Households in continental Europe want to boil water quickly for tea, coffee and cooking, and to carry it to the table without trailing a cord. They need a cordless electric kettle: a jug that lifts off a powered base. Left- and right-handed users must be able to put it down without aiming. It is opened with one thumb, washed out by hand and descaled with household acid. It stands among splashes under wall cupboards and should last five years at ten boils a day. It must stop by itself at the boil and survive being switched on empty. It should not stain, or crack when knocked.

The maker builds small appliances in sheet metal and plastics. It does not develop its own live switching parts, and its line assembles by hand with simple fixtures.

| Target or limit | Value |
|---|---|
| Yearly volume | 200,000 |
| Factory cost | 13 euros at most |
| Water at the full mark | 1.5 L or more |
| Level readable with the lid shut | from 0.75 L or less up to full; marks true within 10% |
| Full jug, 20 °C to the boil | 6 min at most |
| Supply | 230 V, 2,500 W at most, CEE 7/3 wall socket |
| Cut-off after the boil | within 30 s |
| Size with handle, lid shut | 240 x 180 mm, 270 mm high at most |
| Empty mass with base | 1.3 kg at most |
| Upward load at the grip | 80 N |
| Finger gap | 25 mm or more |
| Clear opening, lid open | 60 mm or more each way |
| Lid | opens by itself to 60° or more; 10 N at most on the thumb |
| Stability | upright on a 10° slope, full or empty |
| Safety | IEC 60335-1 and 60335-2-15 |

**Design reasoning**

Heights are above the worktop.

## What the boil and the cupboard ask for

1. **Power: 2,200 W.** I aim for 1.7 L, above the minimum. Heating it by 80 K takes 1.7 x 4.19 x 80 = 570 kJ. With a tenth lost, six minutes needs 1,760 W. At 2,200 W it takes about 4.8 minutes and draws 2,200 / 230 = 9.6 A, within 13 A kettle controls.

2. **A jug that narrows upward.** A straight jug with an 80 mm mouth needs a 298 mm column for 1.5 L, which already breaks the height limit. A straight 155 mm jug is low enough, but its lid has nearly four times the area. I taper the wall from 160 mm at the foot to a mouth 80.7 mm across. The floor lies at 62 mm, the full mark at 166.5 mm and the spout's lip at 220.5 mm.

3. **One wall of 0.5 mm stainless 304.** It takes knocks and descaler. The wall has about 88,000 mm² of sheet, so 0.5 mm weighs 0.35 kg. At 0.8 mm the kettle gains 0.21 kg and reaches the mass limit. A double wall stays cooler outside but needs a second drawn shell, against both cost and mass. The price is a hot body.

## Heat in, live parts out

4. **Heater under the floor.** An element in the water collects scale and obstructs washing. Mine is an 8 mm sheathed ring, brazed to a 112 mm aluminium spreader 1.5 mm thick, which is brazed to the steel floor. The ring's flat is only 5.3 mm wide and some 243 mm long; brazed directly to the steel it would push about 170 W/cm² through that strip. Over the spreader the mean is 2,200 / 98.5 = 22 W/cm².

5. **Bought connector, dry-boil control and steam switch.** The maker does not develop live parts. A keyed connector would make the user aim, so I take a centre pin with ring contacts, which docks at any angle. A 45° funnel catches the socket from about 10 mm aside. The jug rests on six pads 0.8 mm high, which keep its drains open.

6. **Steam goes through the rear wall.** A steam pipe through the floor would put a joint under water above live parts. Instead, a 6 mm flue inside the rear wall leads to a port at 200 mm and a switch in the handle. The port's lower edge is 29.5 mm above the full mark. The flue's mouth is 1.5 mm above the spout's lip, so an overfilled jug runs over at the spout first. The price is two leads up the handle, through a sealing grommet.

## Openings in a wall that holds water

7. **Handle.** Its two screws pass the shell at 200 mm, above the water; its foot sits on a stud welded outside at 62 mm, with no hole. With 80 N at the grip, 51 mm out from the upper fixing, the stud sees 80 x 51 / 138 = 30 N. The handle is a channel in flame-retardant PP, closed by a cover, with room for switch and leads.

8. **Window.** A glass pane needs a separate clamping frame; cost decides for clear PP. The pane enters from outside, and a PP ring is welded to its neck from inside, with no screws or curing glue. A silicone rib between pane and steel is squeezed from 2 to 1.5 mm, or 25%. Three marks are sunk 0.4 mm into the pane's face with the figures 0.6, 1.0 and 1.7 above them; blank marks would not tell the litres.

9. **Pouring.** Fifteen 6 mm holes give 424 mm² into a welded spout and hold back larger flakes of scale.

## A lid for one thumb

10. **Hidden hinge.** A loose lid needs a second hand. One PP-GF30 bracket under the shoulder carries the hinge, the handle's screws and the steam flue. Swan-neck arms reach round the rim and stop under it at 70°.

11. **Latch.** The button sinks 3 mm onto a 45° ramp and draws an acetal latch back as far. The latch catches by 1.54 mm, so it clears the cold rim by almost 1.5 mm.

12. **Lid spring.** It gives about 105 Nmm with the lid shut. A thumb still pressing with 1.7 N takes 1.7 x 47 = 80 Nmm, leaving 25 Nmm for the lid's weight.

## Making 200,000 a year

- **Shell:** drawn in four stages with an anneal, trimmed and pierced; then the mouth is hemmed and the window's border sunk. The wall must open downward.
- **Spout, floor, lid skin:** blanked and pressed; the skin's rim is rolled round its carrier at assembly. The spreader is stamped.
- **Handle, handle cover, rocker, bottom cover, base halves:** PP V0 mouldings, mostly 2 mm thick, with cored bosses. Slides form the finger gap and the cover's catches.
- **Lid carrier, button, window pane and ring:** PP mouldings. The hinge bracket is PP-GF30, the latch acetal, the cord clamp PA6 V0.
- **Window and steam seals:** compression-moulded silicone.
- **Springs:** formed from stainless wire.
- **Bought:** element, control, socket, steam switch, cord set with CEE 7/7 plug, hinge pin, grommet, feet, terminals, studs, nuts, washers and spacer. All tapping screws are ST2.9, in two lengths.

## Assembly

1. Weld four studs to the floor; braze on spreader and element.
2. Weld spout, heater and handle stud to the shell; fit the grommet.
3. Fit window seal and pane, then weld on the ring.
4. Lay latch, spring and button in the carrier; roll on the skin. Pin lid and spring to the bracket.
5. Lay in the steam seal. With the lid half open, lower the bracket through the mouth and push its spigots through the wall.
6. Screw on the handle, then nut its foot over a steel spacer.
7. Fit earth terminal, control, steam switch and leads.
8. Close the handle; add rocker and bottom cover.
9. Wire socket and cord in the base, with slack in the earth core so that it pulls off last. Clamp the cord, close the base, add the feet.
10. Dock the jug and test.

## Check against the brief

| Target | Verdict |
|---|---|
| 200,000 a year | served by the choice of processes: drawn, pressed and moulded pieces throughout; not shown for the hand line, whose minutes per kettle and stations have to be worked out |
| Cost | not costed; served by single wall, PP window, bought controls and one diameter of tapping screw; quotes for bought parts, material, tools and labour have to be summed against the 13 euros before release |
| Capacity | met: about 1.68 L |
| Level | met: each mark carries its figure; the lowest is at 0.59 L and all lie within about 2% of 0.6, 1.0 and 1.7 L |
| Boil | to be tested; about 4.8 min |
| Supply | met: 2,200 W; 4.8 mm pins at 19 mm |
| Cut-off in 30 s | to be tested |
| Switched on empty | to be tested; two discs and a thermal fuse |
| Size | met: 214 x 160 x 241 mm |
| Mass | met: about 1.1 kg |
| 80 N at the grip | to be tested |
| Finger gap | met: 31 to 33 mm along the main grip |
| Opening | missed from straight above: the leaning lid leaves about 53 mm front to back; the mouth itself has 80 mm across and about 68 mm between rim and hinge arms. The lid must swing back further; new hinge arms, a lower spine and a spring wound further have to be worked out for it |
| Lid | angle met by calculation: 70°, with 105 x 18 / 88 = 21 Nmm left in the spring against about 0.47 N x 9 mm = 4 Nmm from the lid's weight; thumb force to be tested, about 3 to 9 N before the push of the lip that the lid still needs |
| 10° slope | to be tested; six feet put the tipping edge 58 mm off the axis. Empty, the centre of mass lies about 97 mm up and 9 mm toward the handle; with the handle between two feet, (58 - 9) / 97 = 0.51, so the kettle tips at about 27°, and full at much the same angle. On three feet the edge would lie at 34 mm and the empty kettle would tip at about 14°. IEC 60335-1 repeats the test at 15° for heating appliances, and one that tips there must pass the heating test as it lies |
| Five years, safety standards | to be tested |
| Splashes, stains, knocks | to be tested, above all knocks on the PP window, handle and base |

Weak spots, of which I accept all but the first and the fourth:

- The lid has no gasket, so a very brisk pour can spill under it. That water may be boiling, so the carrier needs a silicone lip against the rim; its push on latch and thumb has to be worked out, and a brisk pour from a full jug must show that no water gets round it, in at the latch's window and out at the skin's rolled edge or the button.
- The latch's catch is small; tolerances can take about 0.2 mm of it.
- Hot, the lid's stop bears only an estimated 10 to 15 N at the lid's edge. About 3° further, the lid lands on the handle's spine, which shares the load.
- The bracket with its half-open lid clears the shell by little more than 0.1 mm on its way in, so the line needs a guide. Moulding and sheet tolerances can use up that gap, so the bracket must also be slimmed where it passes closest.
- The aluminium-to-stainless braze needs close process control.

To the buyer: the model below still has the unsealed lid, the 70° swing and the tight bracket. Please hold its release until all three are changed and tested.

design.py (build123d, millimetres) builds the pieces and their assembly, and ends with product, the parts list, where each made piece names the folder of its shop programs. Its other words: bodies: what moves as one, the first standing still; joins: how the copies of a body hold; joints: a tree, each at 0 in the pose drawn; after: joints that move first; holds_by: the pair that keeps a setting, or hand, or load; stops: copies that meet at the end of a range; followers: pushed along until they touch; springs: their two ends; cables: drawn only; order: each copy with the way it comes from, and how far; show: about six seconds of the product at work; comes_out: pulls right out; carries: the load of its use; yearly: how many are made in a year; spec: the ratings, loads, sizes and flows of such a product; turn: leaves its place by turning. Part 1 of 2:

FILE: design.py
"""Cordless stainless steel kettle, 1.7 L, 230 V, 2200 W."""
from functools import cache
from itertools import accumulate, pairwise
from math import copysign, cos, dist, radians, sin, tan

from build123d import *


SHEET, WALL, PLAY, DRAFT = 0.5, 2, 0.2, 1  # steel, plastics, running play, degrees
PILOT, CLEAR, BOSS = 2.3, 3.3, 6.4  # holes and boss for ST2.9 screws
ON = (Align.CENTER, Align.CENTER, Align.MIN)

# Shell. A contour is a start, a heading and a chain of (radius, turn) or (length, 0).
SHELL_R, SHELL_Z, LEAN = 80, 25, 3.2
SIDE = ((SHELL_R, SHELL_Z), 90 + LEAN, ((1855, 4.4), (202, 16.3), (6, 66.1)))
LIP, HEM = ((0.8, 0), (2, 52), (1.5, -52), (0.9, 0)), ((0.75, 180), (2, 0))  # rim turned in to a ledge and hemmed under
STRAINER_D, STRAINER_Z, STRAINER_PITCH, STRAINER_ROWS = 6, 215, 7.2, (4, 3, 3, 2, 2, 1)
PORT_D, PORT_Z, SCREW_Y, SPIGOT_D = 8, 200, 9, 5.6  # steam port between the handle's screws
WEEP_D, WEEP_Y, WEEP_Z = 3, 12, 191.5  # drains the steam duct behind the spine
LEAD, LEAD_PITCH, LEAD_D, LEAD_Z, STUD_Z = 2.3, 3.2, 8, 50, 62  # leads, their hole and the handle's stud

# Spout
SPOUT_TIP, SPOUT_TOP, SPOUT_LEAN, SPOUT_NOSE, SPOUT_SPREAD, SPOUT_ROOT = -75.5, 220.5, 11.5, 8, 26, 1.5
SPOUT_FLANGE, SPOUT_CHIN = ((24, 220.5), (22, 200), (16, 181)), 169

# Floor and heater
FLOOR_RIM_Z, FLOOR_STEPS = 58, ((4.7, 0), (3, 85.7), (8, 0), (3, 35), (4.2, 0), (3, -35))
SPREADER_D, SPREADER_T, STUD_HOLES = 112, 1.5, (6, 6, 6, 10)
ELEMENT_R, ELEMENT_D, ELEMENT_GAP, ELEMENT_BEND, ELEMENT_PIN = 47, 8, 32, 9, 8
CONTROL_R, CONTROL_NOSE, CONTROL_FIX, LUG_T, EARTH_R = 20, 17, 27, 1, 35
SENSOR_R, SENSOR_D, SENSORS = 32, 16, (120, 240)  # dry-boil discs, 3 from the element
CONTROL_TABS, TAB_Z, TAB = {"L": 30, "N": -30, "E": 90}, 46, (7, 4.8, 0.8)  # 4.8 mm push-on tabs
RINGS, CONTACT_Z, FUNNEL_R, FUNNEL_Z = (4.5, 8), 37, 20, 27  # a 45 degree funnel leads the socket in
WASHER_T, TERMINAL_T, NUT_T, STUD_L, STUD_FLANGE = 0.5, 0.8, 2.4, 8, (4.5, 0.8)

# Bottom cover and power base
COVER_LEDGE = SHELL_Z - PLAY
RECESS_Z, RECESS_R, RECESS_FOOT, DRAIN_R, DRAIN_D = 30, 33, 43, 60, 4
PAD_R, PAD_D, PAD_H = 69, 6, 0.8  # the jug stands on pads, which keep its drains open
BASE_R, BASE_FOOT_R, BASE_TOP, BASE_SEAM, LAND, FOOT_H = 79.5, 76.5, 20.5, 17, 1.5, 2
MOUND_Z, MOUND_R, MOUND_FOOT = 26.5, 30, 36.5
SOCKET_R, SOCKET_Z, SOCKET_BLOCK, SOCKET_PITCH = 11, 42, (30, 28), 8
BASE_FIX, BASE_SEAT, FOOT_R, FOOT_STEM = 60, 7, 67, 5
CORD_D, CORD_Z = 6.5, 10.5
CLAMP_X, CLAMP_Y, CLAMP_T, CLAMP_GAP = -56, 8, 2.5, 5.2

# Window: widths of its ovals, and depths from the shell's outside
WINDOW_Z, WINDOW_RUN, BORDER_W, PANE_W, SEAL_W, NECK_W, SIGHT_W = 129, 78.5, 30, 29.2, 27.6, 20.8, 16.3
SILL, HOLE_W = -2, 22.4  # floor of the sunk border
PANE_T, SEAL_T, SEAL_GAP, SEAL_WEB, SEAL_RIB = 2, 2, 1.5, 0.7, (23, 25)  # the rib is squeezed by 25 %
RING_W, RING_T, SLEEVE = 28.6, 3, 1.3
TICKS = (96, 121.5, 166.5)  # 0.6, 1.0 and 1.7 L
FIGURES, FIGURE_PITCH, FIGURE_UP, FIGURE_LINE = ("0.6", "1.0", "1.7"), 3.3, 1.8, 0.8  # they stand above the ticks
GLYPHS = {".": ((0, 0, 0, 0),), "1": ((0, 0, 0, 5),), "7": ((-1.5, 5, 1.5, 5), (1.5, 0, 1.5, 5)),  # strokes from x, z to x, z
          "0": ((-1.5, 0, 1.5, 0), (-1.5, 5, 1.5, 5), (-1.5, 0, -1.5, 5), (1.5, 0, 1.5, 5)),
          "6": ((-1.5, 0, 1.5, 0), (-1.5, 2.5, 1.5, 2.5), (-1.5, 5, 1.5, 5), (-1.5, 0, -1.5, 5), (1.5, 0, 1.5, 2.5))}

# Handle. Rows: inner x, z; outer x, z; half width; the seam's share of the way out.
HANDLE = ((46, 188.2, 46, 221.8, 16.3, 0.58), (60, 187.8, 61, 221.3, 16.1, 0.58), (73, 187.3, 76, 219.9, 15.9, 0.58),
          (83, 186.2, 90.5, 216.3, 15.7, 0.57), (91.5, 183.2, 104, 209.5, 15.5, 0.54), (97.5, 177, 114, 196.5, 15.3, 0.52),
          (101.5, 167.5, 120.5, 179, 15, 0.5), (104.7, 153, 125.3, 160, 14.5, 0.5), (107.3, 135, 129.2, 139, 14, 0.5),
          (109.3, 117, 132, 118, 14, 0.5), (110.3, 103, 133.6, 99, 14, 0.5), (109.6, 92, 133, 80, 14, 0.5),
          (106, 83, 126.5, 64, 14, 0.5), (99, 76.5, 113, 54, 14, 0.5), (87.5, 71.5, 96, 47, 14, 0.5), (72, 67, 78, 41.5, 14, 0.5))
FULLNESS, ROOT_R, FLARE = 2.4, 1.2, 0.028
SPINE_W, SPINE_T, SPINE_ENDS, SPINE_CORNER = 42, 3.5, (33.5, 223.3), 16
COLLARS, COLLAR_R, SEAM_GAP = (61, 90), 6, 0.2
CLIPS = ((COLLARS[0], 219.3, -1, 14), (COLLARS[1], 46.4, 1, 8))  # x, z, way into the handle, root
CLIP_W, CLIP_T, CATCH, LEDGE, WEB, RIBS = 8, 1, 0.5, (5, 1), (56.3, 207), (6, 8, 10)
SEAT_X, STUD_PAD, SWITCH_X, SWITCH_Z, SWITCH_EAR = 64.5, 4, 107, 178, 2.5
COVER_FIX = ((119.5, 160), (126, 88))  # seats of the cover's screws
CHAMBER, EXHAUST_W, EXHAUST_Z = (66, 73), 10, (191.3, 194.5)  # wet end of the switch
SWITCH_TABS, TAB_Y, RECEPTACLE = Location((101.5, 0, 195), (0, 60, 0)), 6.3, (16, 7, 4)  # the tabs point down the grip

# Rocker
ROCKER_X, ROCKER_L, ROCKER_W, ROCKER_T = 89, 29, 15, 1.5
ROCKER_TOP = ((74, 219), (79.5, 223.2), (92.4, 217.7), (104, 210))
ROCKER_Z, ROCKER_SKIRT, ROCK, LEVER = 209.5, 205.5, 9, (12, 11.6, 6)

# Lid
SKIN = 0.4
DOME = ((0, 240), 0, ((175, -6.5), (50, -31.5)))
ROLL, TUCK = (1.3, -133), 1.5
PAN_R, PAN_FOOT_R, PAN_Z, SEAT_R, SEAT_GAP = 39.2, 37.2, 213, 41.6, 0.4
BUTTON_L, BUTTON_W, BUTTON_PROUD, BUTTON_RIBS = 28, 18, 0.7, (2, 5.7, 9.4)
BUTTON_PLAY, WELL = 0.3, 0.8  # round the button
STROKE, BUTTON_Z, BUTTON_FLANGE, GUIDE_D, GUIDE_X, GUIDE_Y = 3, 236.6, 1.5, 3.4, 4, 9
LATCH_TIP, LATCH_END, LATCH_W, LATCH_TOP, LATCH_T, RAMP_X = -41.9, 10, 10, 222.6, 1.6, 5
COIL_D, COIL_WIRE, COIL_FITTED, COIL_FREE, PEG = 5.5, 0.4, 16, 21.5, 9  # 1.5 N on the button as the latch lets go
HINGE_X, HINGE_Z, LID_OPEN, PIN_D, PIN_L, PIN_HOLE, KNUCKLE = 47, 219.5, 70, 3, 25, 2.98, 3
ARM_ROOT, ARM_Y, ARM_T, ARM_H = 8, 5, 4.4, 10
EAR_T, BRACKET_TOP, BRACKET_BOSS, SPIGOT_X = 3.2, 215, 49, 61.2
TORSION_WIRE, TORSION_R, TORSION_TURNS, TORSION_PITCH = 1, 2.55, 8, 1.05
TORSION_WAYS, TORSION_LEG, TORSION_KNEE, TORSION_TOE = (103, 256), 10.5, 1.8, 8
TORSION_PRELOAD = 88  # degrees with the lid shut: 105 Nmm, which lifts the lid and 1.7 N on its button

# Steam duct in the hinge bracket. Outlines on the wall are a y range and a z range.
FLUE_D, FLUE_R, FLUE_Y, FLUE_FOOT, FLUE_TOP = 6, 45.6, 17, 197, SPOUT_TOP + 1.5  # the jug runs over at the spout first
DUCT, DUCT_DEPTH, DUCT_T = ((-4.5, 20.5), (190, 203)), 5, 1.5
GASKET, GASKET_T, GASKET_GAP, GASKET_RIB = ((-15.5, 23.5), (187.5, 206.5)), 1.6, 1.2, 1.2  # the rib is squeezed by 25 %
NOZZLE_D, NOZZLE_X = PORT_D + 0.4, 70

# Plug, to CEE 7/7
PLUG_D, PLUG_H, PLUG_PIN_D, PLUG_PIN_L, PLUG_PITCH, PLUG_EARTH = 36.5, 18, 4.8, 19, 19, 10  # PLUG_H clears the 17.5 deep well of a CEE 7/3 socket
PLUG_BACK, PLUG_NECK, PLUG_TAIL = 12.5, 12, 47
PLUG_AXIS = -PLUG_H - PLUG_NECK / 2
PLUG = Location((-75.9, -177, 27.4), (10, 60.5, 4.6))


def contour(start, heading, steps, off=0):
    """Tangent arcs and straights, moved off to the right of their way."""
    way = Vector(1, 0).rotate(Axis.Z, heading)
    at, edges = Vector(start) + way.rotate(Axis.Z, -90) * off, []
    with BuildLine():
        for size, turn in steps:
            edges.append((JernArc(at, way, size + off * copysign(1, turn), turn) if turn else Line(at, at + way * size)).edge())
            at, way = edges[-1] @ 1, edges[-1] % 1
    return edges


def turned(*outline):
    """The solid of revolution of edges and (r, z) points that follow each other round its half section."""
    edges = [part for part in outline if isinstance(part, Edge)]
    ends = [(part @ 0, part @ 1) if isinstance(part, Edge) else (Vector(part),) * 2 for part in outline]
    edges += [Edge.make_line(a[1], b[0]) for a, b in zip(ends, ends[1:] + ends[:1]) if (a[1] - b[0]).length > 1e-5]
    return Solid.revolve(Plane.YZ * Face(Wire(edges)), 360, Axis.Z)


def under(edges, z):
    """All that lies under a contour, down to z."""
    a, b = edges[0] @ 0, edges[-1] @ 1
    return turned(*edges, *([(0, b.Y), (0, z), (a.X, z)] if a.X > b.X else [(b.X, z), (0, z)]))


def between(outer, inner):
    return turned(*outer, *(edge.reversed() for edge in reversed(inner)))


def block(x, y, z):
    return Solid.make_box(x[1] - x[0], y[1] - y[0], z[1] - z[0], Plane((x[0], y[0], z[0])))


def slab(points, y0, y1):
    """An outline of (x, z) points, from y0 to y1."""
    return Solid.extrude(Face(Wire.make_polygon([(x, y0, z) for x, z in points])), (0, y1 - y0, 0))


def taper(d, at, way, length, draft=DRAFT):
    """A round boss or core pin, d across at its start, that narrows along its way."""
    return Solid.make_cone(d / 2, d / 2 - length * tan(radians(draft)), length, Plane(at, z_dir=way))


def around(r, angle, z):
    return Vector(r, 0, z).rotate(Axis.Z, angle)


@cache
def jug(off=0):
    """The jug's solid form, off from the shell's outside; far inside, the shoulder's arc has shrunk away."""
    return under(contour(*SIDE[:2], [arc for arc in SIDE[2] if arc[0] + off > 0], off), 0)


@cache
def layer(inner, outer):
    return between(contour(*SIDE, outer), contour(*SIDE, inner))


def on_wall(z, off=0, y=0):
    """The plane that touches the jug on the handle's side."""
    point, normal = jug(off).find_intersection_points(Axis((100, y, z), (-1, 0, 0)))[0]
    return Plane(point, x_dir=Vector(0, 0, 1).cross(normal), z_dir=normal)


@cache
def dome(off=0):
    return under(contour(*DOME, -off), PAN_Z)


def oval(width, draft=0):
    """A prism of the window's outline, which has that width at the shell and narrows into the jug."""
    with BuildPart() as prism:
        with BuildSketch(Plane.XZ.offset(SHELL_R + 5)):
            with Locations((0, WINDOW_Z)):
                SlotCenterToCenter(WINDOW_RUN, width + 32 * tan(radians(draft)), rotation=90)
        extrude(amount=-40, taper=draft)
    return prism.part


def patch(outline, grow=0, corner=3):
    """A prism along x over the rear wall, which has that outline at the wall and narrows into the jug."""
    (y0, y1), (z0, z1) = outline
    with BuildPart() as prism:
        with BuildSketch(Plane.YZ.offset(SEAT_X)):
            with Locations(((y0 + y1) / 2, (z0 + z1) / 2)):
                RectangleRounded(y1 - y0 + 2 * grow, z1 - z0 + 2 * grow, corner + grow)
        extrude(amount=-35, taper=0.6)
    return prism.part


def floor_line(off=0):
    line = contour((on_wall(FLOOR_RIM_Z, -SHEET).origin.X, FLOOR_RIM_Z), 180 - sum(turn for _, turn in FLOOR_STEPS), FLOOR_STEPS, off)
    return [*line, Edge.make_line(line[-1] @ 1, (0, (line[-1] @ 1).Y))]


FLOOR_Z = (floor_line(-SHEET)[-1] @ 1).Y
HEATER_Z = FLOOR_Z - SPREADER_T
LEDGE_Z, HEM_Z = ((contour(*SIDE[:2], SIDE[2] + rim)[-1] @ 1).Y for rim in (LIP, LIP + HEM))
STUDS = [around(CONTROL_FIX, angle, 0) for angle in (60, 180, 300)] + [around(EARTH_R, CONTROL_TABS["E"], 0)]
COVER_SCREWS = [around(CONTROL_FIX, angle, RECESS_Z) for angle in (0, 120, 240)]
BASE_SCREWS = [around(BASE_FIX, angle, BASE_SEAT) for angle in (90, 210, 330)]
FEET = [around(FOOT_R, angle, FOOT_H) for angle in range(0, 360, 60)]
PORTS = [(PORT_D, 0, PORT_Z), (SPIGOT_D + 0.1, -SCREW_Y, PORT_Z), (SPIGOT_D + 0.1, SCREW_Y, PORT_Z), (WEEP_D, WEEP_Y, WEEP_Z)]
STRAINER = [((k - (count - 1) / 2) * STRAINER_PITCH, STRAINER_Z - row * STRAINER_PITCH) for row, count in enumerate(STRAINER_ROWS) for k in range(count)]
SHELL_HOLES = [(LEAD_D, on_wall(LEAD_Z)), *((d, Plane(on_wall(z, 0, y).origin, z_dir=(1, 0, 0))) for d, y, z in PORTS),
               *((STRAINER_D, Plane(on_wall(z, 0, y).origin.rotate(Axis.Z, 180), z_dir=(-1, 0, 0.3))) for y, z in STRAINER)]
STUD_SEAT = on_wall(STUD_Z)
CLAMP_Z, PAN_FLOOR, LID_FLOOR = CORD_Z + CLAMP_GAP / 2, FOOT_H + WALL, PAN_Z + WALL
LID_EDGE = contour(*DOME[:2], (*DOME[2], ROLL))[-1].arc_center
COIL_Z, GUIDE_Z = LATCH_TOP - 1, BUTTON_Z - BUTTON_FLANGE - STROKE
EARTH_Z, EAR_Y = FLOOR_Z - STUD_FLANGE[1] - NUT_T, ARM_Y + ARM_T + PLAY
POST_X, RAMP = LATCH_END + COIL_FITTED, Plane((RAMP_X, 0, LATCH_TOP), z_dir=(-1, 0, 1))
ELEMENT_END = Vector(ELEMENT_R, -ELEMENT_BEND, HEATER_Z - ELEMENT_D / 2 + 1 - ELEMENT_BEND - ELEMENT_PIN).rotate(Axis.Z, ELEMENT_GAP)
TAB_SEATS = [SWITCH_TABS * Location((0, side * TAB_Y, 0), (90, 0, 0)) for side in (-1, 1)]
FLUE_X = (FLUE_R**2 - FLUE_Y**2) ** 0.5
TORSION_ANGLE = 360 * TORSION_TURNS + TORSION_WAYS[1] - TORSION_WAYS[0]
TORSION_L, KNEE_TURN = TORSION_PITCH * TORSION_ANGLE / 360, TORSION_WAYS[1] - 180
LEG_ROOTS = [Vector(HINGE_X, HINGE_Z) + around(TORSION_R, way - 90, 0) for way in TORSION_WAYS]
SHIN = (LEG_ROOTS[1].Y - PAN_Z + TORSION_WIRE / 2 - TORSION_KNEE * (1 - cos(radians(KNEE_TURN)))) / sin(radians(KNEE_TURN))
TORSION_FIXED = (LEG_ROOTS[0], TORSION_WAYS[0] + 180, ((TORSION_LEG, 0),))
TORSION_MOVING = (LEG_ROOTS[1], TORSION_WAYS[1], ((SHIN, 0), (TORSION_KNEE, -KNEE_TURN), (TORSION_TOE, 0)))
TORSION_FOOT, TORSION_TIP = (Plane.XZ.offset(side * TORSION_L / 2).from_local_coords(contour(*leg)[-1] @ 1) for side, leg in ((-1, TORSION_FIXED), (1, TORSION_MOVING)))
SEAMS = [(xi + (xo - xi) * share, zi + (zo - zi) * share) for xi, zi, xo, zo, _, share in HANDLE]


def dent(depths, width, bend):
    """The window's oval between two depths, with the edge of its floor rounded."""
    with BuildPart() as form:
        add(layer(*depths) & oval(width))
        fillet(form.faces().filter_by(GeomType.REVOLUTION).sort_by(Axis.Y)[-1].edges(), bend)
    return form.part


def make_shell(hem=HEM, border=True):
    with BuildPart() as shell:
        add(between(*(contour(*SIDE[:2], SIDE[2] + LIP + hem, off) for off in (0, -SHEET))))
        if border:
            add(dent((SILL - SHEET, -SHEET / 2), BORDER_W + 2 * SHEET, 2 * SHEET))
            fillet(shell.edges(Select.NEW), SHEET)
            add(dent((SILL, 1), BORDER_W, SHEET), mode=Mode.SUBTRACT)
            fillet(shell.edges(Select.NEW), 2 * SHEET)
            add(oval(HOLE_W), mode=Mode.SUBTRACT)
        for d, seat in SHELL_HOLES:
            with Locations(seat):
                Cylinder(d / 2, 6, mode=Mode.SUBTRACT)
    return shell.part


@cache
def beak(off):
    """The jug with the spout's V on it: off is 0 for the spout's inside, SHEET for its outside."""
    with BuildPart() as form:
        add(jug(off))
        with BuildSketch(Plane((SPOUT_TIP, 0, SPOUT_TOP)).rotated((0, -SPOUT_LEAN, 0)).offset(10)):
            with BuildLine():
                nose = CenterArc((SPOUT_NOSE, 0), SPOUT_NOSE - SHEET + off, 90 + SPOUT_SPREAD, 180 - 2 * SPOUT_SPREAD)
                Polyline(nose @ 1, nose @ 1 + (nose % 1) * 45, nose @ 0 - (nose % 0) * 45, nose @ 0)
            make_face()
        extrude(amount=-80)
        split(bisect_by=Plane.XY.offset(SPOUT_TOP + 1), keep=Keep.BOTTOM)
        root = form.edges().filter_by(GeomType.BSPLINE).filter_by(lambda e: e.center().X < 0 and e.center().Z < SPOUT_TOP)
        fillet(root, SPOUT_ROOT + SHEET - off)
    return form.part


def make_spout():
    with BuildPart() as spout:
        with BuildSketch(Plane.YZ):
            with BuildLine():
                rim = Spline(*SPOUT_FLANGE, (0, SPOUT_CHIN), *[(-y, z) for y, z in reversed(SPOUT_FLANGE)])
                Line(rim @ 1, rim @ 0)
            make_face()
        extrude(amount=-SHELL_R)
        add(beak(SHEET), mode=Mode.INTERSECT)
        add(beak(0), mode=Mode.SUBTRACT)
    return spout.part


def make_floor():
    with BuildPart() as floor:
        add(between(floor_line(), floor_line(-SHEET)))
    return floor.part


def make_spreader():
    with BuildPart() as spreader:
        Cylinder(SPREADER_D / 2, SPREADER_T, align=ON)
        for at, d in zip(STUDS, STUD_HOLES):
            with Locations(at):
                Hole(d / 2)
    return spreader.part


def make_element():
    """Sheathed ring with a flat for brazing; its cold ends turn down and end in pins."""
    z = HEATER_Z - ELEMENT_D / 2 + 1
    with BuildPart() as element:
        with BuildSketch(Plane.XZ.rotated((0, 0, ELEMENT_GAP))) as tube:
            with Locations((ELEMENT_R, z)):
                Circle(ELEMENT_D / 2)
        revolve(revolution_arc=180 - ELEMENT_GAP)
        knee = Axis(around(ELEMENT_R, ELEMENT_GAP, z - ELEMENT_BEND), around(1, ELEMENT_GAP, 0))
        revolve(tube.sketch, knee, 90)
        with Locations(ELEMENT_END):
            Cylinder(1.25, ELEMENT_PIN + 1, align=ON)
        mirror(about=Plane.XZ)
        split(bisect_by=Plane.XY.offset(HEATER_Z), keep=Keep.BOTTOM)
    return element.part


def make_control():
    """360 degree connector with two dry-boil discs, three bosses for the cover and three tabs."""
    top, bore, mouth = HEATER_Z - LUG_T, SOCKET_R + PLAY, CONTROL_NOSE - 0.4
    with BuildPart() as control:
        add(turned((0, top), (CONTROL_R, top), (CONTROL_R, RECESS_Z + WALL), (CONTROL_NOSE, RECESS_Z + WALL), (CONTROL_NOSE, RECESS_Z),
                   (mouth, RECESS_Z), (bore, RECESS_Z + mouth - bore), (bore, SOCKET_Z + 0.5), (0, SOCKET_Z + 0.5)))
        with BuildSketch(Plane.XY.offset(CONTACT_Z)):
            for r in reversed(RINGS):
                Circle(r + 0.4)
                Circle(r - 0.4, mode=Mode.SUBTRACT)
            Circle(1.2)
        extrude(amount=SOCKET_Z + 1 - CONTACT_Z)
        with BuildSketch(Plane.XY.offset(RECESS_Z + WALL)):
            with PolarLocations(CONTROL_FIX - 2.5, 3):
                SlotCenterToCenter(5, 8)
            with PolarLocations(CONTROL_FIX, 3):
                Circle(PILOT / 2, mode=Mode.SUBTRACT)
        extrude(amount=10)
        with BuildSketch(Plane.XY.offset(top)):
            for angle in SENSORS:
                SlotCenterPoint(around(SENSOR_R * 0.75, angle, 0), around(SENSOR_R, angle, 0), SENSOR_D - 4)
        extrude(amount=-7)
        for angle in CONTROL_TABS.values():
            with Locations(Location(around(CONTROL_R + TAB[0] / 2 - 1, angle, TAB_Z), (0, 0, angle))):
                Box(*TAB)
    return control.part

def make_control_plate():
    """The control's steel back: its lugs take the nuts, its two lobes hold the discs against the spreader."""
    with BuildPart() as plate:
        with BuildSketch(Plane.XY.offset(HEATER_Z)):
            Circle(CONTROL_R + 1)
            for at in STUDS[:3]:
                SlotCenterPoint(at * 0.75, at, 11)
            for angle in SENSORS:
                SlotCenterPoint(around(SENSOR_R * 0.75, angle, 0), around(SENSOR_R, angle, 0), SENSOR_D)
            with Locations(*STUDS[:3]):
                Circle(CLEAR / 2 + 0.15, mode=Mode.SUBTRACT)
        extrude(amount=-LUG_T)
    return plate.part

def make_bottom_cover():
    lip, top, low, hole = SHELL_R - SHEET - PLAY, SHELL_Z + 4, BASE_TOP + PAD_H, CONTROL_NOSE + PLAY
    with BuildPart() as cover:
        with BuildSketch(Plane.XZ) as section:
            Polygon((hole, RECESS_Z - 0.2), (FUNNEL_R, FUNNEL_Z), (FUNNEL_R + 0.8, FUNNEL_Z), (FUNNEL_R + 1.3, RECESS_Z), (RECESS_R, RECESS_Z), (RECESS_FOOT, low), (SHELL_R - 7, low),
                    (SHELL_R - 0.05, SHELL_Z - 2.9), (SHELL_R, COVER_LEDGE), (lip, COVER_LEDGE), (lip - 0.3, top), (lip - 1.8, top), (lip - 2, SHELL_Z - 1.3), (SHELL_R - 7.3, low + WALL),
                    (RECESS_FOOT + 0.8, low + WALL), (RECESS_R + 0.8, RECESS_Z + WALL), (hole, RECESS_Z + WALL), align=None)
            fillet(section.vertices().filter_by_position(Axis.X, RECESS_R, RECESS_FOOT + 1), 3)
            fillet(section.vertices().filter_by_position(Axis.Y, SHELL_Z - 3, SHELL_Z - 1).filter_by_position(Axis.X, lip - 3, SHELL_R), 1)
        revolve()
        add([taper(PAD_D, around(PAD_R, angle, low), (0, 0, -1), PAD_H, 30) for angle in range(30, 360, 60)])
        with Locations(*COVER_SCREWS):
            Hole(CLEAR / 2)
        with PolarLocations(DRAIN_R, 3):
            Hole(DRAIN_D / 2)
    return cover.part


def make_pane():
    top = SILL + SEAL_GAP + PANE_T
    with BuildPart() as pane:
        add(layer(SILL + SEAL_GAP, top) & oval(PANE_W))
        fillet(pane.faces().filter_by(GeomType.REVOLUTION).sort_by(Axis.Y)[0].edges(), 1)
        add((layer(SILL - SHEET - RING_T, top - 1) & oval(NECK_W, DRAFT)) - oval(SIGHT_W, -DRAFT))
        for z, figures in zip(TICKS, FIGURES):
            add(block((-4, 4), (-SHELL_R, 0), (z - 0.5, z + 0.5)) - jug(top - 0.4), mode=Mode.SUBTRACT)
            with BuildSketch(Plane.XZ):
                for k, glyph in enumerate(figures):
                    for x0, z0, x1, z1 in GLYPHS[glyph]:
                        with Locations(((k - 1) * FIGURE_PITCH + (x0 + x1) / 2, z + FIGURE_UP + (z0 + z1) / 2)):
                            Rectangle(x1 - x0 + FIGURE_LINE, z1 - z0 + FIGURE_LINE)
            add(extrude(amount=SHELL_R, mode=Mode.PRIVATE) - jug(top - 0.4), mode=Mode.SUBTRACT)
    return pane.part


def make_window_seal():
    """L section of silicone, 40 Shore A; only its narrow rib is squeezed, which keeps the pull on the pane low."""
    with BuildPart() as seal:
        add(layer(SILL, SILL + SEAL_WEB) & oval(SEAL_W))
        add((layer(SILL + SEAL_WEB / 2, SILL + SEAL_T) & oval(SEAL_RIB[1])) - oval(SEAL_RIB[0]))
        add(layer(SILL - SLEEVE, SILL + SEAL_WEB / 2) & oval(HOLE_W))
        add(oval(NECK_W, DRAFT), mode=Mode.SUBTRACT)
    return seal.part


def make_window_ring():
    """Its bore is welded all round to the pane's neck; the 0.3 of the shear joint that melts is left out"""
    with BuildPart() as ring:
        add(layer(SILL - SHEET - RING_T, SILL - SHEET) & oval(RING_W))
        add([oval(NECK_W, DRAFT), layer(SILL - SLEEVE - PLAY, 0) & oval(HOLE_W + 2 * PLAY)], mode=Mode.SUBTRACT)
    return ring.part


def handle_point(row, inset, flare, angle):
    """A point of the handle's section: a full oval from its inner to its outer line, widest at the seam."""
    xi, zi, xo, zo, half, share = row
    way, c, s = Vector(xo - xi, 0, zo - zi), cos(radians(angle)), sin(radians(angle))
    depth = way.length * (1 - share if c > 0 else share) - inset
    full = (abs(c) ** FULLNESS + abs(s) ** FULLNESS) ** (-1 / FULLNESS)
    return Vector(xi, (half - inset - flare * max(0, 100 - xi)) * s * full, zi) + way * share + way.normalized() * depth * c * full


@cache
def grip(inset=0, flare=0):
    """The handle's solid form, lofted through its rows; flare narrows it toward the jug, as draft for the inside of the arms."""
    run = [0, *accumulate(dist(a, b) for a, b in pairwise(SEAMS))]
    rails = [Edge.make_spline([handle_point(row, inset, flare, angle) for row in HANDLE], parameters=run).geom_adaptor() for angle in range(210, 571, 8)]
    skin = Face.make_surface_from_array_of_points([[Vector(rail.Value(run[-1] * k / 70)) for rail in rails] for k in range(71)], 0.03, min_deg=3, max_deg=3)
    return Solid(Shell([skin, *(Face(Wire(edge)) for edge in skin.edges() if edge.is_closed)]))


@cache
def cover_side(grow=0):
    """The room beyond the handle's seam, in which the cover lies."""
    seam = [Vector(at) - Vector(xo - xi, zo - zi).normalized() * grow for at, (xi, zi, xo, zo, _, _) in zip(SEAMS, HANDLE)]
    with BuildPart() as side:
        with BuildSketch(Plane.XZ) as outline:
            with BuildLine():
                Spline(*seam)
                Polyline(seam[-1], (seam[-1].X, 0), (170, 0), (170, 260), (seam[0].X, 260), seam[0])
            make_face()
            with Locations((COLLARS[0] - grow, 260), (COLLARS[1] - grow, 160)):
                Rectangle(100, 160, align=Align.MAX, mode=Mode.SUBTRACT)
            fillet(outline.vertices().filter_by_position(Axis.Y, 10, 250), COLLAR_R + grow)
        extrude(amount=50, both=True)
    return side.part


def spine_outline(inset=0):
    with BuildPart() as prism:
        with BuildSketch(Plane.YZ):
            with Locations((0, sum(SPINE_ENDS) / 2)):
                RectangleRounded(SPINE_W - 2 * inset, SPINE_ENDS[1] - SPINE_ENDS[0] - 2 * inset, SPINE_CORNER - inset)
        extrude(amount=100)
    return prism.part


def spigots(play=0):
    """The bracket's two spigots, which pass through the shell into the handle."""
    return [taper(SPIGOT_D + play + 0.04, (SPIGOT_X - 5.5, side * SCREW_Y, PORT_Z), (1, 0, 0), 5.5 + 2 * play, 0.5) for side in (-1, 1)]


def exhaust(grow=0):
    """The switch's flat spout, which lets spent steam and condensate out behind the spine."""
    return block((SEAT_X - 1 - 20 * grow, CHAMBER[0] + 1), (-EXHAUST_W / 2 - grow, EXHAUST_W / 2 + grow), (EXHAUST_Z[0] - grow, EXHAUST_Z[1] + grow))


def make_handle():
    """Spine and inner half of the loop, with a collar at each end for the cover to clip into."""
    with BuildPart() as handle:
        add(grip())
        add([cover_side(), jug(SPINE_T - 1)], mode=Mode.SUBTRACT)
        split(bisect_by=Plane.XZ, keep=Keep.BOTTOM)
        add((layer(0, SPINE_T) & spine_outline()).split(Plane.XZ, Keep.BOTTOM))
        fillet(handle.edges(Select.NEW).filter_by(lambda edge: edge.center().Y > 5), ROOT_R)
        mirror(about=Plane.XZ)
        add(jug(SPINE_T - WALL) & spine_outline(WALL), mode=Mode.SUBTRACT)
        add(grip(WALL, FLARE) - (jug(SPINE_T) & block((0, 100), (-20, 20), WEB)), mode=Mode.SUBTRACT)
        with BuildSketch(Plane.YZ.offset(SEAT_X)):
            with Locations((0, PORT_Z)):
                SlotCenterToCenter(2 * SCREW_Y, SPIGOT_D + 2.6)
                Circle(NOZZLE_D / 2 + 1.2)
        add(extrude(amount=-12, mode=Mode.PRIVATE) - jug())
        add(layer(0, WALL) & block((0, 100), (1 - SPINE_W / 2, SPINE_W / 2 - 1), (PORT_Z - 0.7, PORT_Z + 0.7)))  # roof of the wet channel behind the spine
        add(Solid.make_cylinder(5, 10, Plane(STUD_SEAT.origin - (1, 0, 0), z_dir=(1, 0, 0))).split(STUD_SEAT.offset(STUD_PAD), Keep.BOTTOM) - jug())
        add(taper(BOSS, (SWITCH_X, 0, SWITCH_Z), (-1, 0, 0), 15, -DRAFT) & grip(WALL / 2))
        for x, z in COVER_FIX:
            add(taper(BOSS, (x - WALL, 0, z), (-1, 0, 0), 20, -DRAFT) & grip(WALL / 2))
            add(taper(PILOT + 0.1, (x - WALL, 0, z), (-1, 0, 0), 11.6, 0.6), mode=Mode.SUBTRACT)
        for x, z, way, _ in CLIPS:
            with BuildSketch(Plane.YZ.offset(x)):
                with Locations((0, z + way * (LEDGE[1] - 3))):
                    Rectangle(CLIP_W + 2, 6)
            add(extrude(amount=-LEDGE[0], taper=0.6, mode=Mode.PRIVATE) & grip(WALL / 2))
        add([taper(d, (SEAT_X + 1, y, PORT_Z), (-1, 0, 0), 11, 0.6) for d, y in ((NOZZLE_D + 0.3, 0), (CLEAR - 0.1, -SCREW_Y), (CLEAR - 0.1, SCREW_Y))], mode=Mode.SUBTRACT)
        add([*spigots(0.1), exhaust(0.1)], mode=Mode.SUBTRACT)
        add(taper(STUD_FLANGE[0] + 0.8, STUD_SEAT.origin + (-1, 0, 0.15), (1, 0, 0), STUD_PAD + 2, 0.5), mode=Mode.SUBTRACT)
        add(taper(PILOT + 0.1, (SWITCH_X, 0, SWITCH_Z), (-1, 0, 0), 8, 0.5), mode=Mode.SUBTRACT)
        add(block((70, 90), (-9, 9), (SPINE_ENDS[0] - 1, SPINE_ENDS[0] + 3)) & jug(1), mode=Mode.SUBTRACT)  # condensate drain
    return handle.part


def rocker_opening(z):
    with BuildPart() as prism:
        with BuildSketch(Plane.XY.offset(z)):
            with Locations((ROCKER_X - 0.2, 0)):
                SlotOverall(ROCKER_L + 2.8, ROCKER_W + 0.8)
        extrude(amount=60, taper=-0.5)
    return prism.part


def make_handle_cover():
    """Outer half of the loop, with a barbed tongue at each end, two screw wells and ribs that key it into the handle."""
    with BuildPart() as cover:
        add(grip())
        add(grip(WALL), mode=Mode.SUBTRACT)
        add(cover_side(-SEAM_GAP), mode=Mode.INTERSECT)
        for row in RIBS:
            (x, z), half = SEAMS[row], HANDLE[row][4] - WALL
            rib = [(-3, -2), (15, -2.3), (15, 1), (1, 1), (1, 0), (-1, -0.1), (-3, -0.7)]
            with BuildSketch(Plane.XY.offset(z)):
                for side in (1, -1):
                    Polygon(*[(x + u, side * (half + v)) for u, v in rib[::side]], align=None)
            add(extrude(amount=1, both=True, mode=Mode.PRIVATE) & slab([(x - 3, z - 0.5), (x + 15, z - 0.75), (x + 15, z + 0.75), (x - 3, z + 0.5)], -20, 20) & grip(WALL / 2))
        for x, z, way, root in CLIPS:
            hook, (reach, face), back = LEDGE[1] - CATCH, LEDGE, LEDGE[1] + CLIP_T
            tongue = [(-reach - 2.2, back - 0.1), (-reach - 2.2, face + 0.2), (-reach - 0.6, hook), (-reach, hook), (-reach, face), (SEAM_GAP, face), (SEAM_GAP, -2), (root, -2), (root, back + 0.2)]
            with BuildSketch(Plane.YZ.offset(x + root)):
                Rectangle(CLIP_W, 500)
            add(extrude(amount=-root - reach - 3, taper=DRAFT, mode=Mode.PRIVATE) & slab([(x + u, z + way * v) for u, v in tongue], -CLIP_W, CLIP_W) & grip(WALL / 2))
        for x, z in COVER_FIX:
            add(taper(BOSS + 2.4, (x - WALL, 0, z), (1, 0, 0), 15, -DRAFT) & grip(WALL / 2))
            add(taper(BOSS - 0.4, (x, 0, z), (1, 0, 0), 15, -DRAFT) + taper(CLEAR, (x, 0, z), (-1, 0, 0), WALL), mode=Mode.SUBTRACT)
        add(rocker_opening(ROCKER_SKIRT), mode=Mode.SUBTRACT)
    return cover.part


def make_steam_switch():
    """Steam passes the bimetal in a closed chamber at the front; the tabs and the ear for the screw are at the dry end."""
    with BuildPart() as switch:
        add([block(CHAMBER, (-5.8, 5.8), (EXHAUST_Z[0], PORT_Z + 5.5)), exhaust()])
        add(block((CHAMBER[1], SWITCH_X - 9.5), (-6, 6), (PORT_Z - 8, PORT_Z + 2)))
        add(block((ROCKER_X - LEVER[0] / 2, ROCKER_X + LEVER[0] / 2), (-5, 5), (PORT_Z, ROCKER_Z - LEVER[2] / 2)))
        add(block((SWITCH_X, SWITCH_X + SWITCH_EAR), (-3.5, 3.5), (SWITCH_Z - 3.5, PORT_Z - 5)))
        add(block((SWITCH_X - 10, SWITCH_X), (-3.5, 3.5), (PORT_Z - 8, PORT_Z - 5)))
        add(SWITCH_TABS * block((-7, 0), (-TAB_Y - 2, TAB_Y + 2), (-3.5, 3.5)))
        with Locations(*TAB_SEATS):
            Box(*TAB, align=(Align.MIN, Align.CENTER, Align.CENTER))
        add(taper(PORT_D, (CHAMBER[0], 0, PORT_Z), (1, 0, 0), CHAMBER[1] - CHAMBER[0] - 1, 0.1), mode=Mode.SUBTRACT)
        add(block((NOZZLE_X, CHAMBER[1] - 0.5), (-4.3, 4.3), (EXHAUST_Z[0] + 0.7, PORT_Z)), mode=Mode.SUBTRACT)
        add(block((0, NOZZLE_X), (-4.3, 4.3), (EXHAUST_Z[0] + 0.7, EXHAUST_Z[1] - 0.7)), mode=Mode.SUBTRACT)
        add(taper(CLEAR, (SWITCH_X, 0, SWITCH_Z), (1, 0, 0), SWITCH_EAR, 0.1), mode=Mode.SUBTRACT)
    return switch.part


def make_receptacle():
    with BuildPart() as receptacle:
        Box(*RECEPTACLE, align=(Align.MIN, Align.CENTER, Align.CENTER))
        fillet(receptacle.edges().filter_by(Axis.X), 1)
        Box(*TAB[:2], TAB[2] - 0.05, align=(Align.MIN, Align.CENTER, Align.CENTER), mode=Mode.SUBTRACT)  # its rolls pinch the tab
    return receptacle.part


def make_switch_lever():
    long, wide, high = (size / 2 for size in LEVER)
    with BuildPart() as lever:
        add(slab([(long, -high), (long, high), (-long, high), (-long, -high + long * tan(radians(ROCK))), (-0.2, -high)], -wide, wide))
        with BuildSketch(Plane.YZ):
            Polygon((-wide - 0.7, -2), (wide + 0.7, -2), (wide + 0.7, -1.5), (wide, 0), (-wide, 0), (-wide - 0.7, -1.5), align=None)
        extrude(amount=2.5, both=True)
    return lever.part


def rocker_form(inset=0):
    with BuildPart() as form:
        with BuildSketch(Plane.XZ):
            with BuildLine():
                ThreePointArc(*ROCKER_TOP[1:])
                Polyline(ROCKER_TOP[-1], (ROCKER_TOP[-1][0], 190), (ROCKER_TOP[0][0], 190), *ROCKER_TOP[:2])
            make_face()
            if inset:
                offset(amount=-inset)
        extrude(amount=ROCKER_W, both=True)
        with BuildSketch(Plane.XY.offset(ROCKER_SKIRT)):
            with Locations((ROCKER_X, 0)):
                SlotOverall(ROCKER_L - 2 * inset, ROCKER_W - 2 * inset)
        extrude(amount=20, taper=0.6, mode=Mode.INTERSECT)
    return form.part


def rocker_window(reach):
    return block((ROCKER_X - 2.8, ROCKER_X + 2.8), (-reach, reach), (ROCKER_Z - 2, ROCKER_Z + 0.5))


def make_rocker():
    """Hollow cap: two ribs stand on the switch lever, whose barbs enter its side windows."""
    with BuildPart() as rocker:
        add(rocker_form())
        fillet(rocker.edges().filter_by(lambda e: e.bounding_box().min.Z > ROCKER_SKIRT + 1), 0.8)
        add(rocker_form(ROCKER_T), mode=Mode.SUBTRACT)
        with BuildSketch(Plane.XY.offset(ROCKER_Z + LEVER[2] / 2)):
            with Locations((ROCKER_X - 4.5, 0), (ROCKER_X + 4.5, 0)):
                Rectangle(1, ROCKER_W)
        add(extrude(amount=12, taper=-0.6, mode=Mode.PRIVATE) & rocker_form(ROCKER_T / 2))
        add(rocker_window(ROCKER_W), mode=Mode.SUBTRACT)
    return rocker.part


def button_outline(grow=0, draft=0):
    with BuildPart() as prism:
        with BuildSketch(Plane.XY.offset(BUTTON_Z - BUTTON_FLANGE)):
            SlotOverall(BUTTON_L + 2 * grow, BUTTON_W + 2 * grow)
        extrude(amount=10, taper=draft)
    return prism.part


def well(off=0):
    return button_outline(WELL + off).split(Plane.XY.offset(BUTTON_Z + SKIN - off))


def make_lid_skin(rim=(ROLL, (TUCK, 0))):
    """The button stands in a drawn well, deeper than it sinks, whose floor is pierced out."""
    with BuildPart() as skin:
        add(between(*(contour(*DOME[:2], DOME[2] + rim, off) for off in (0, SKIN))))
        add(dome(-SKIN / 2) & well(SKIN))
        fillet(skin.edges(Select.NEW), 2 * SKIN)
        add(well(), mode=Mode.SUBTRACT)
        fillet(skin.edges(Select.NEW), 3 * SKIN)
        add(button_outline(BUTTON_PLAY), mode=Mode.SUBTRACT)
    return skin.part


def arm_gap():
    """The room between the hinge arms, which opens downward."""
    with BuildPart() as gap:
        with BuildSketch(Plane.XY.offset(HINGE_Z + 12)):
            Rectangle(200, 2 * ARM_Y)
        extrude(amount=-50, taper=-0.6)
    return gap.part


def latch_window(reach):
    return block((-PAN_R - reach, -PAN_FOOT_R + 3), (-LATCH_W / 2 - PLAY, LATCH_W / 2 + PLAY), (LID_FLOOR, LATCH_TOP + PLAY))


def make_lid_carrier():
    """Pan under the skin, with a seat over the jug's ledge, the latch's track, the button's guides and two swan-neck hinge arms."""
    r, z = LID_EDGE.X, LID_EDGE.Y
    rim = contour((r, z + ROLL[0]), 0, ((ROLL[0], ROLL[1] + sum(turn for _, turn in DOME[2])), (r - SEAT_R - 0.4, 0)), SKIN)
    top, seat = z + ROLL[0] - SKIN, LEDGE_Z + SEAT_GAP
    neck = HINGE_X - (HEM_Z - HINGE_Z) / sin(radians(LID_OPEN))  # with the lid open, the necks lie flat under the hem
    with BuildPart() as carrier:
        add(turned((0, LID_FLOOR), (PAN_FOOT_R - 1.7, LID_FLOOR), (PAN_R - 1.5, seat + 1.5), (SEAT_R - 1.5, top), *rim, (SEAT_R, seat), (PAN_R, seat), (PAN_FOOT_R, PAN_Z), (0, PAN_Z)))
        fillet(carrier.edges().filter_by(GeomType.CIRCLE).filter_by_position(Axis.Z, PAN_Z, LID_FLOOR), 0.8)
        with BuildSketch(Plane.XZ.offset(ARM_Y)):
            Polygon((ARM_ROOT, PAN_Z + 1), (ARM_ROOT, PAN_Z - 0.5), (PAN_FOOT_R - 2, PAN_Z - ARM_H), (HINGE_X - 2.5, PAN_Z - ARM_H), (HINGE_X + 3.9, PAN_Z - 1), (HINGE_X + 2.5, HINGE_Z - 1),
                    (neck, HINGE_Z), (neck - (HINGE_Z - PAN_Z) / tan(radians(LID_OPEN)), PAN_Z), (PAN_FOOT_R - 2, PAN_Z), (PAN_FOOT_R - 2, PAN_Z + 1), align=None)
            with Locations((HINGE_X, HINGE_Z)):
                Circle(KNUCKLE)
                Circle((PIN_D + PLAY) / 2, mode=Mode.SUBTRACT)
        arm = extrude(amount=ARM_T, taper=DRAFT, mode=Mode.PRIVATE) - arm_gap()
        add([arm, arm.mirror(Plane.XZ)])
        for side in (-1, 1):
            add(taper(BOSS, (GUIDE_X, side * GUIDE_Y, GUIDE_Z), (0, 0, -1), GUIDE_Z - LID_FLOOR, -0.6))
            add(taper(GUIDE_D + 0.3, (GUIDE_X, side * GUIDE_Y, GUIDE_Z), (0, 0, -1), GUIDE_Z - PAN_Z, 0.6), mode=Mode.SUBTRACT)  # through, so that it drains
        with BuildSketch(Plane.XY.offset(LID_FLOOR)):
            with Locations(*[(-17, side * (LATCH_W / 2 + PLAY + 0.6)) for side in (-1, 1)]):
                Rectangle(26, 1.2)
        extrude(amount=3, taper=DRAFT)
        with BuildSketch(Plane.XY.offset(LID_FLOOR)):
            with Locations((POST_X - 5, 0)):
                Rectangle(6.6, COIL_D + 3.8, align=(Align.MIN, Align.CENTER))
                Rectangle(5.07, COIL_D + 0.6, align=(Align.MIN, Align.CENTER), mode=Mode.SUBTRACT)
        extrude(amount=COIL_Z + COIL_D / 2 + 1 - LID_FLOOR, taper=0.6)
        add(latch_window(1), mode=Mode.SUBTRACT)
    return carrier.part

def make_latch():
    """A boat: its bow is the nose under the rim, curved like the jug's mouth, the inside of its stern the ramp for the button."""
    deep = LATCH_TOP - LID_FLOOR
    with BuildPart() as latch:
        with BuildSketch(Plane.XY.offset(LATCH_TOP)):
            Circle(-LATCH_TIP)
            with Locations((LATCH_END, 0)):
                Rectangle(100, LATCH_W, align=(Align.MAX, Align.CENTER), mode=Mode.INTERSECT)
        extrude(amount=-deep, taper=DRAFT)
        chamfer(latch.edges().group_by(Axis.Z)[0].sort_by(Axis.X)[0], deep - 0.8)
        with BuildSketch(Plane.XY.offset(LATCH_TOP)):
            Rectangle(100, LATCH_W - 2 * LATCH_T)
        hold = [(LATCH_TIP + 3.5, LATCH_TOP), (LATCH_TIP + deep + 1.9, LID_FLOOR + LATCH_T), (RAMP_X - deep + LATCH_T, LID_FLOOR + LATCH_T), (RAMP_X, LATCH_TOP)]
        add(extrude(amount=-deep, taper=DRAFT, mode=Mode.PRIVATE) & slab(hold, -LATCH_W, LATCH_W), mode=Mode.SUBTRACT)
        with BuildSketch(Plane.XY.offset(LID_FLOOR)):
            with Locations((LATCH_END - LATCH_T, 0)):
                Rectangle(20, LATCH_W - 2 * LATCH_T, align=(Align.MAX, Align.CENTER))
        hollow = extrude(amount=deep - LATCH_T, taper=DRAFT, mode=Mode.PRIVATE)
        add(hollow.split(RAMP.offset(-LATCH_T), Keep.BOTTOM), mode=Mode.SUBTRACT)
        add(slab([(LATCH_END - LATCH_T, LATCH_TOP), (LATCH_END, LATCH_TOP), (LATCH_END, LATCH_TOP + 2), (LATCH_END - LATCH_T, LATCH_TOP + 2)], -3, 3))
        add(block((LATCH_END - 1, LATCH_END + PEG), (-1.8, 1.8), (COIL_Z - 1, COIL_Z + 1)))
    return latch.part

def make_button():
    """Ribbed cap with a flange under the skin's well; two guide pins and a 45 degree wedge stand under the ribs."""
    low = BUTTON_Z - BUTTON_FLANGE
    with BuildPart() as button:
        add(dome(BUTTON_PROUD).moved(Pos(-2, 0, 0)) & button_outline(0, DRAFT))
        fillet(button.faces().sort_by(Axis.Z)[-1].edges(), 0.5)
        add(button_outline(2.2).split(Plane.XY.offset(BUTTON_Z), Keep.BOTTOM))
        add(dome(BUTTON_PROUD - WALL) & button_outline(-WALL, DRAFT), mode=Mode.SUBTRACT)
        for x in BUTTON_RIBS:
            with BuildSketch(Plane.XY.offset(DOME[0][1] - 0.5)):
                with Locations((x, 0)):
                    SlotOverall(BUTTON_W - 5 - x / 3, 1.6, rotation=90)
            extrude(amount=1.8, taper=12)
        for side in (-1, 1):
            add(taper(GUIDE_D, (GUIDE_X, side * GUIDE_Y, low), (0, 0, -1), low - STROKE - PAN_Z, 0.6))
        with BuildSketch(Plane.XY.offset(DOME[0][1] - 1)):
            with Locations((RAMP_X - 2.7, 0)):
                Rectangle(6, 2)
        wedge = extrude(amount=LATCH_TOP - 2 - DOME[0][1] + 1, taper=0.6, mode=Mode.PRIVATE)
        add(wedge.split(RAMP))
    return button.part


def flue_bore(beyond=1):
    return taper(FLUE_D, (FLUE_X, FLUE_Y, FLUE_FOOT), (0, 0, 1), FLUE_TOP - FLUE_FOOT + beyond, -0.6)


def duct(grow=0):
    """The chamber in the bracket's back, which passes under a screw, with the passage to the flue's foot."""
    passage = patch(((FLUE_Y - FLUE_D / 2, FLUE_Y + FLUE_D / 2), (FLUE_FOOT - 0.3, DUCT[1][1] + 1.3)), grow, 1).split(Plane.YZ.offset(FLUE_X))
    return (patch(DUCT, grow, 2) - jug(-SHEET - DUCT_DEPTH - grow)) + passage


def flue_gap():
    """The room between the upright flue and the leaning wall."""
    with BuildPart() as gap:
        with BuildSketch(Plane.YZ.offset(FLUE_X)):
            with Locations((EAR_Y + EAR_T + 0.9, GASKET[1][1] + 2.1)):
                Rectangle(20, 20, align=Align.MIN)
        extrude(amount=20, taper=-DRAFT)
        Cylinder(FLUE_R + FLUE_D / 2 + DUCT_T, 500, mode=Mode.SUBTRACT)
    return gap.part


def make_hinge_bracket():
    """Lies on its gasket inside the rear wall and carries the lid's hinge, the bosses for the handle's screws and the steam duct:
    a flue whose mouth is under the jug's shoulder, and a chamber in the back that leads from the flue to the port."""
    inside = -SHEET - GASKET_GAP
    with BuildPart() as bracket:
        add(patch(GASKET, 2) - jug(inside - 1.8))
        add(patch(((-EAR_Y - EAR_T - 1, FLUE_Y), (PORT_Z, BRACKET_TOP)), 0, 1) - jug(-SHEET - WALL))
        add(patch(DUCT, DUCT_T, 2) - jug(-SHEET - DUCT_DEPTH - DUCT_T))
        add(patch(((EAR_Y + 1.5, FLUE_Y + FLUE_D / 2 + 1.8), (FLUE_FOOT - 1.8, FLUE_TOP + 0.2)), 0, 1) - Solid.make_cylinder(FLUE_R - FLUE_D / 2 - DUCT_T, 300))
        with BuildSketch(Plane.YZ.offset(HINGE_X - KNUCKLE)):
            with GridLocations(2 * EAR_Y + EAR_T, 0, 2, 1):
                Rectangle(EAR_T - 0.25, 500)
        ears = extrude(amount=18, taper=-0.6, mode=Mode.PRIVATE)
        with BuildSketch(Plane.XZ):
            Polygon((HINGE_X - KNUCKLE + 0.3, HINGE_Z - 1), (BRACKET_BOSS + 0.5, PORT_Z), (BRACKET_BOSS + 12, PORT_Z - 6), (HINGE_X + 8, HINGE_Z), (HINGE_X + 0.5, HINGE_Z + KNUCKLE - 0.1), align=None)
            with Locations((HINGE_X, HINGE_Z)):
                Circle(KNUCKLE)
        add(extrude(amount=FLUE_Y, both=True, mode=Mode.PRIVATE) & ears)
        with BuildSketch(Plane.YZ.offset(TORSION_FOOT.X + TORSION_WIRE / 2)):
            with Locations((0, TORSION_FOOT.Z)):
                Rectangle(2 * ARM_Y + 3, 3)
        extrude(amount=6)
        for room in (patch(GASKET, 0.5) - jug(inside), duct(), flue_bore(), flue_gap()):
            add(room, mode=Mode.SUBTRACT)
        add([taper(BOSS + 0.8, (BRACKET_BOSS + 5, side * SCREW_Y, PORT_Z), (way, 0, 0), reach) for side in (-1, 1) for way, reach in ((-1, 5), (1, 8))])
        add(jug(-SHEET), mode=Mode.INTERSECT)
        add(spigots())
        add([taper(PILOT + 0.2, (SPIGOT_X, side * SCREW_Y, PORT_Z), (-1, 0, 0), 10.6, 0.6) for side in (-1, 1)], mode=Mode.SUBTRACT)
        with Locations(Location((HINGE_X, PIN_L / 2, HINGE_Z), (90, 0, 0))):
            Cylinder(PIN_HOLE / 2, 2 * PIN_L, align=ON, mode=Mode.SUBTRACT)
    return bracket.part


def make_steam_seal():
    """A pad with a rib round port and screws, and a nozzle that passes through shell and handle into the switch."""
    with BuildPart() as seal:
        add(layer(-SHEET - GASKET_T, -SHEET) & patch(GASKET))
        add(jug(-SHEET - GASKET_T / 2) & patch(GASKET, -GASKET_RIB), mode=Mode.SUBTRACT)
        add(taper(NOZZLE_D, (BRACKET_BOSS, 0, PORT_Z), (1, 0, 0), NOZZLE_X - BRACKET_BOSS, 0.1) - jug(-SHEET - PLAY))
        for d, y, z in ((FLUE_D, 0, PORT_Z), (BOSS + 0.6, -SCREW_Y, PORT_Z), (BOSS + 0.6, SCREW_Y, PORT_Z), (WEEP_D - 0.5, WEEP_Y, WEEP_Z)):
            with Locations(Plane.YZ.offset(SEAT_X) * Pos(y, z)):
                Cylinder(d / 2, 40, mode=Mode.SUBTRACT)
    return seal.part


def make_lid_spring():
    """Torsion spring: a straight leg on the bracket, a kneed leg under the lid."""
    with BuildPart() as spring:
        with Locations(Location((HINGE_X, 0, HINGE_Z), (90, 0, 0))):  # the coils are drawn as a ring
            Cylinder(TORSION_R + TORSION_WIRE / 2, TORSION_L + TORSION_WIRE)
            Cylinder(TORSION_R - TORSION_WIRE / 2, TORSION_L + TORSION_WIRE, mode=Mode.SUBTRACT)
        for y, leg in ((TORSION_L / 2, TORSION_FIXED), (-TORSION_L / 2, TORSION_MOVING)):
            path = Plane.XZ.offset(-y) * Wire(contour(*leg))
            with BuildSketch(Plane(path @ 0, z_dir=path % 0)):
                Circle(TORSION_WIRE / 2 - 0.01)
            sweep(path=path)
    return spring.part


def make_coil():
    with BuildPart() as coil:
        Cylinder(COIL_D / 2, COIL_FITTED, align=ON)
        Hole(COIL_D / 2 - COIL_WIRE)
    return coil.part


def make_base_top():
    lip = BASE_R - WALL - 0.9
    with BuildPart() as top:
        with BuildSketch(Plane.XZ) as section:
            Polygon((SOCKET_R + PLAY, MOUND_Z), (MOUND_R, MOUND_Z), (MOUND_FOOT, BASE_TOP), (BASE_R - 0.1, BASE_TOP), (BASE_R, BASE_SEAM), (lip + 0.6, BASE_SEAM),
                    (lip, BASE_SEAM - 3), (lip - 1.2, BASE_SEAM - 3), (lip - 1.3, BASE_TOP - WALL), (MOUND_FOOT - 0.8, BASE_TOP - WALL), (MOUND_R - 0.8, MOUND_Z - WALL),
                    (SOCKET_R + PLAY, MOUND_Z - WALL), align=None)
            fillet(section.vertices().filter_by_position(Axis.X, MOUND_R - 1, BASE_R).filter_by(lambda v: v.X < lip - 2 or v.Y == BASE_TOP), 2.5)
        revolve()
        for at in BASE_SCREWS:
            add(taper(BOSS, at + (0, 0, WALL), (0, 0, 1), BASE_TOP - BASE_SEAT - WALL - 1, -DRAFT))
            add(taper(PILOT + 0.1, at + (0, 0, WALL), (0, 0, 1), BASE_TOP - BASE_SEAT - 2 * WALL, 0.6), mode=Mode.SUBTRACT)
    return top.part
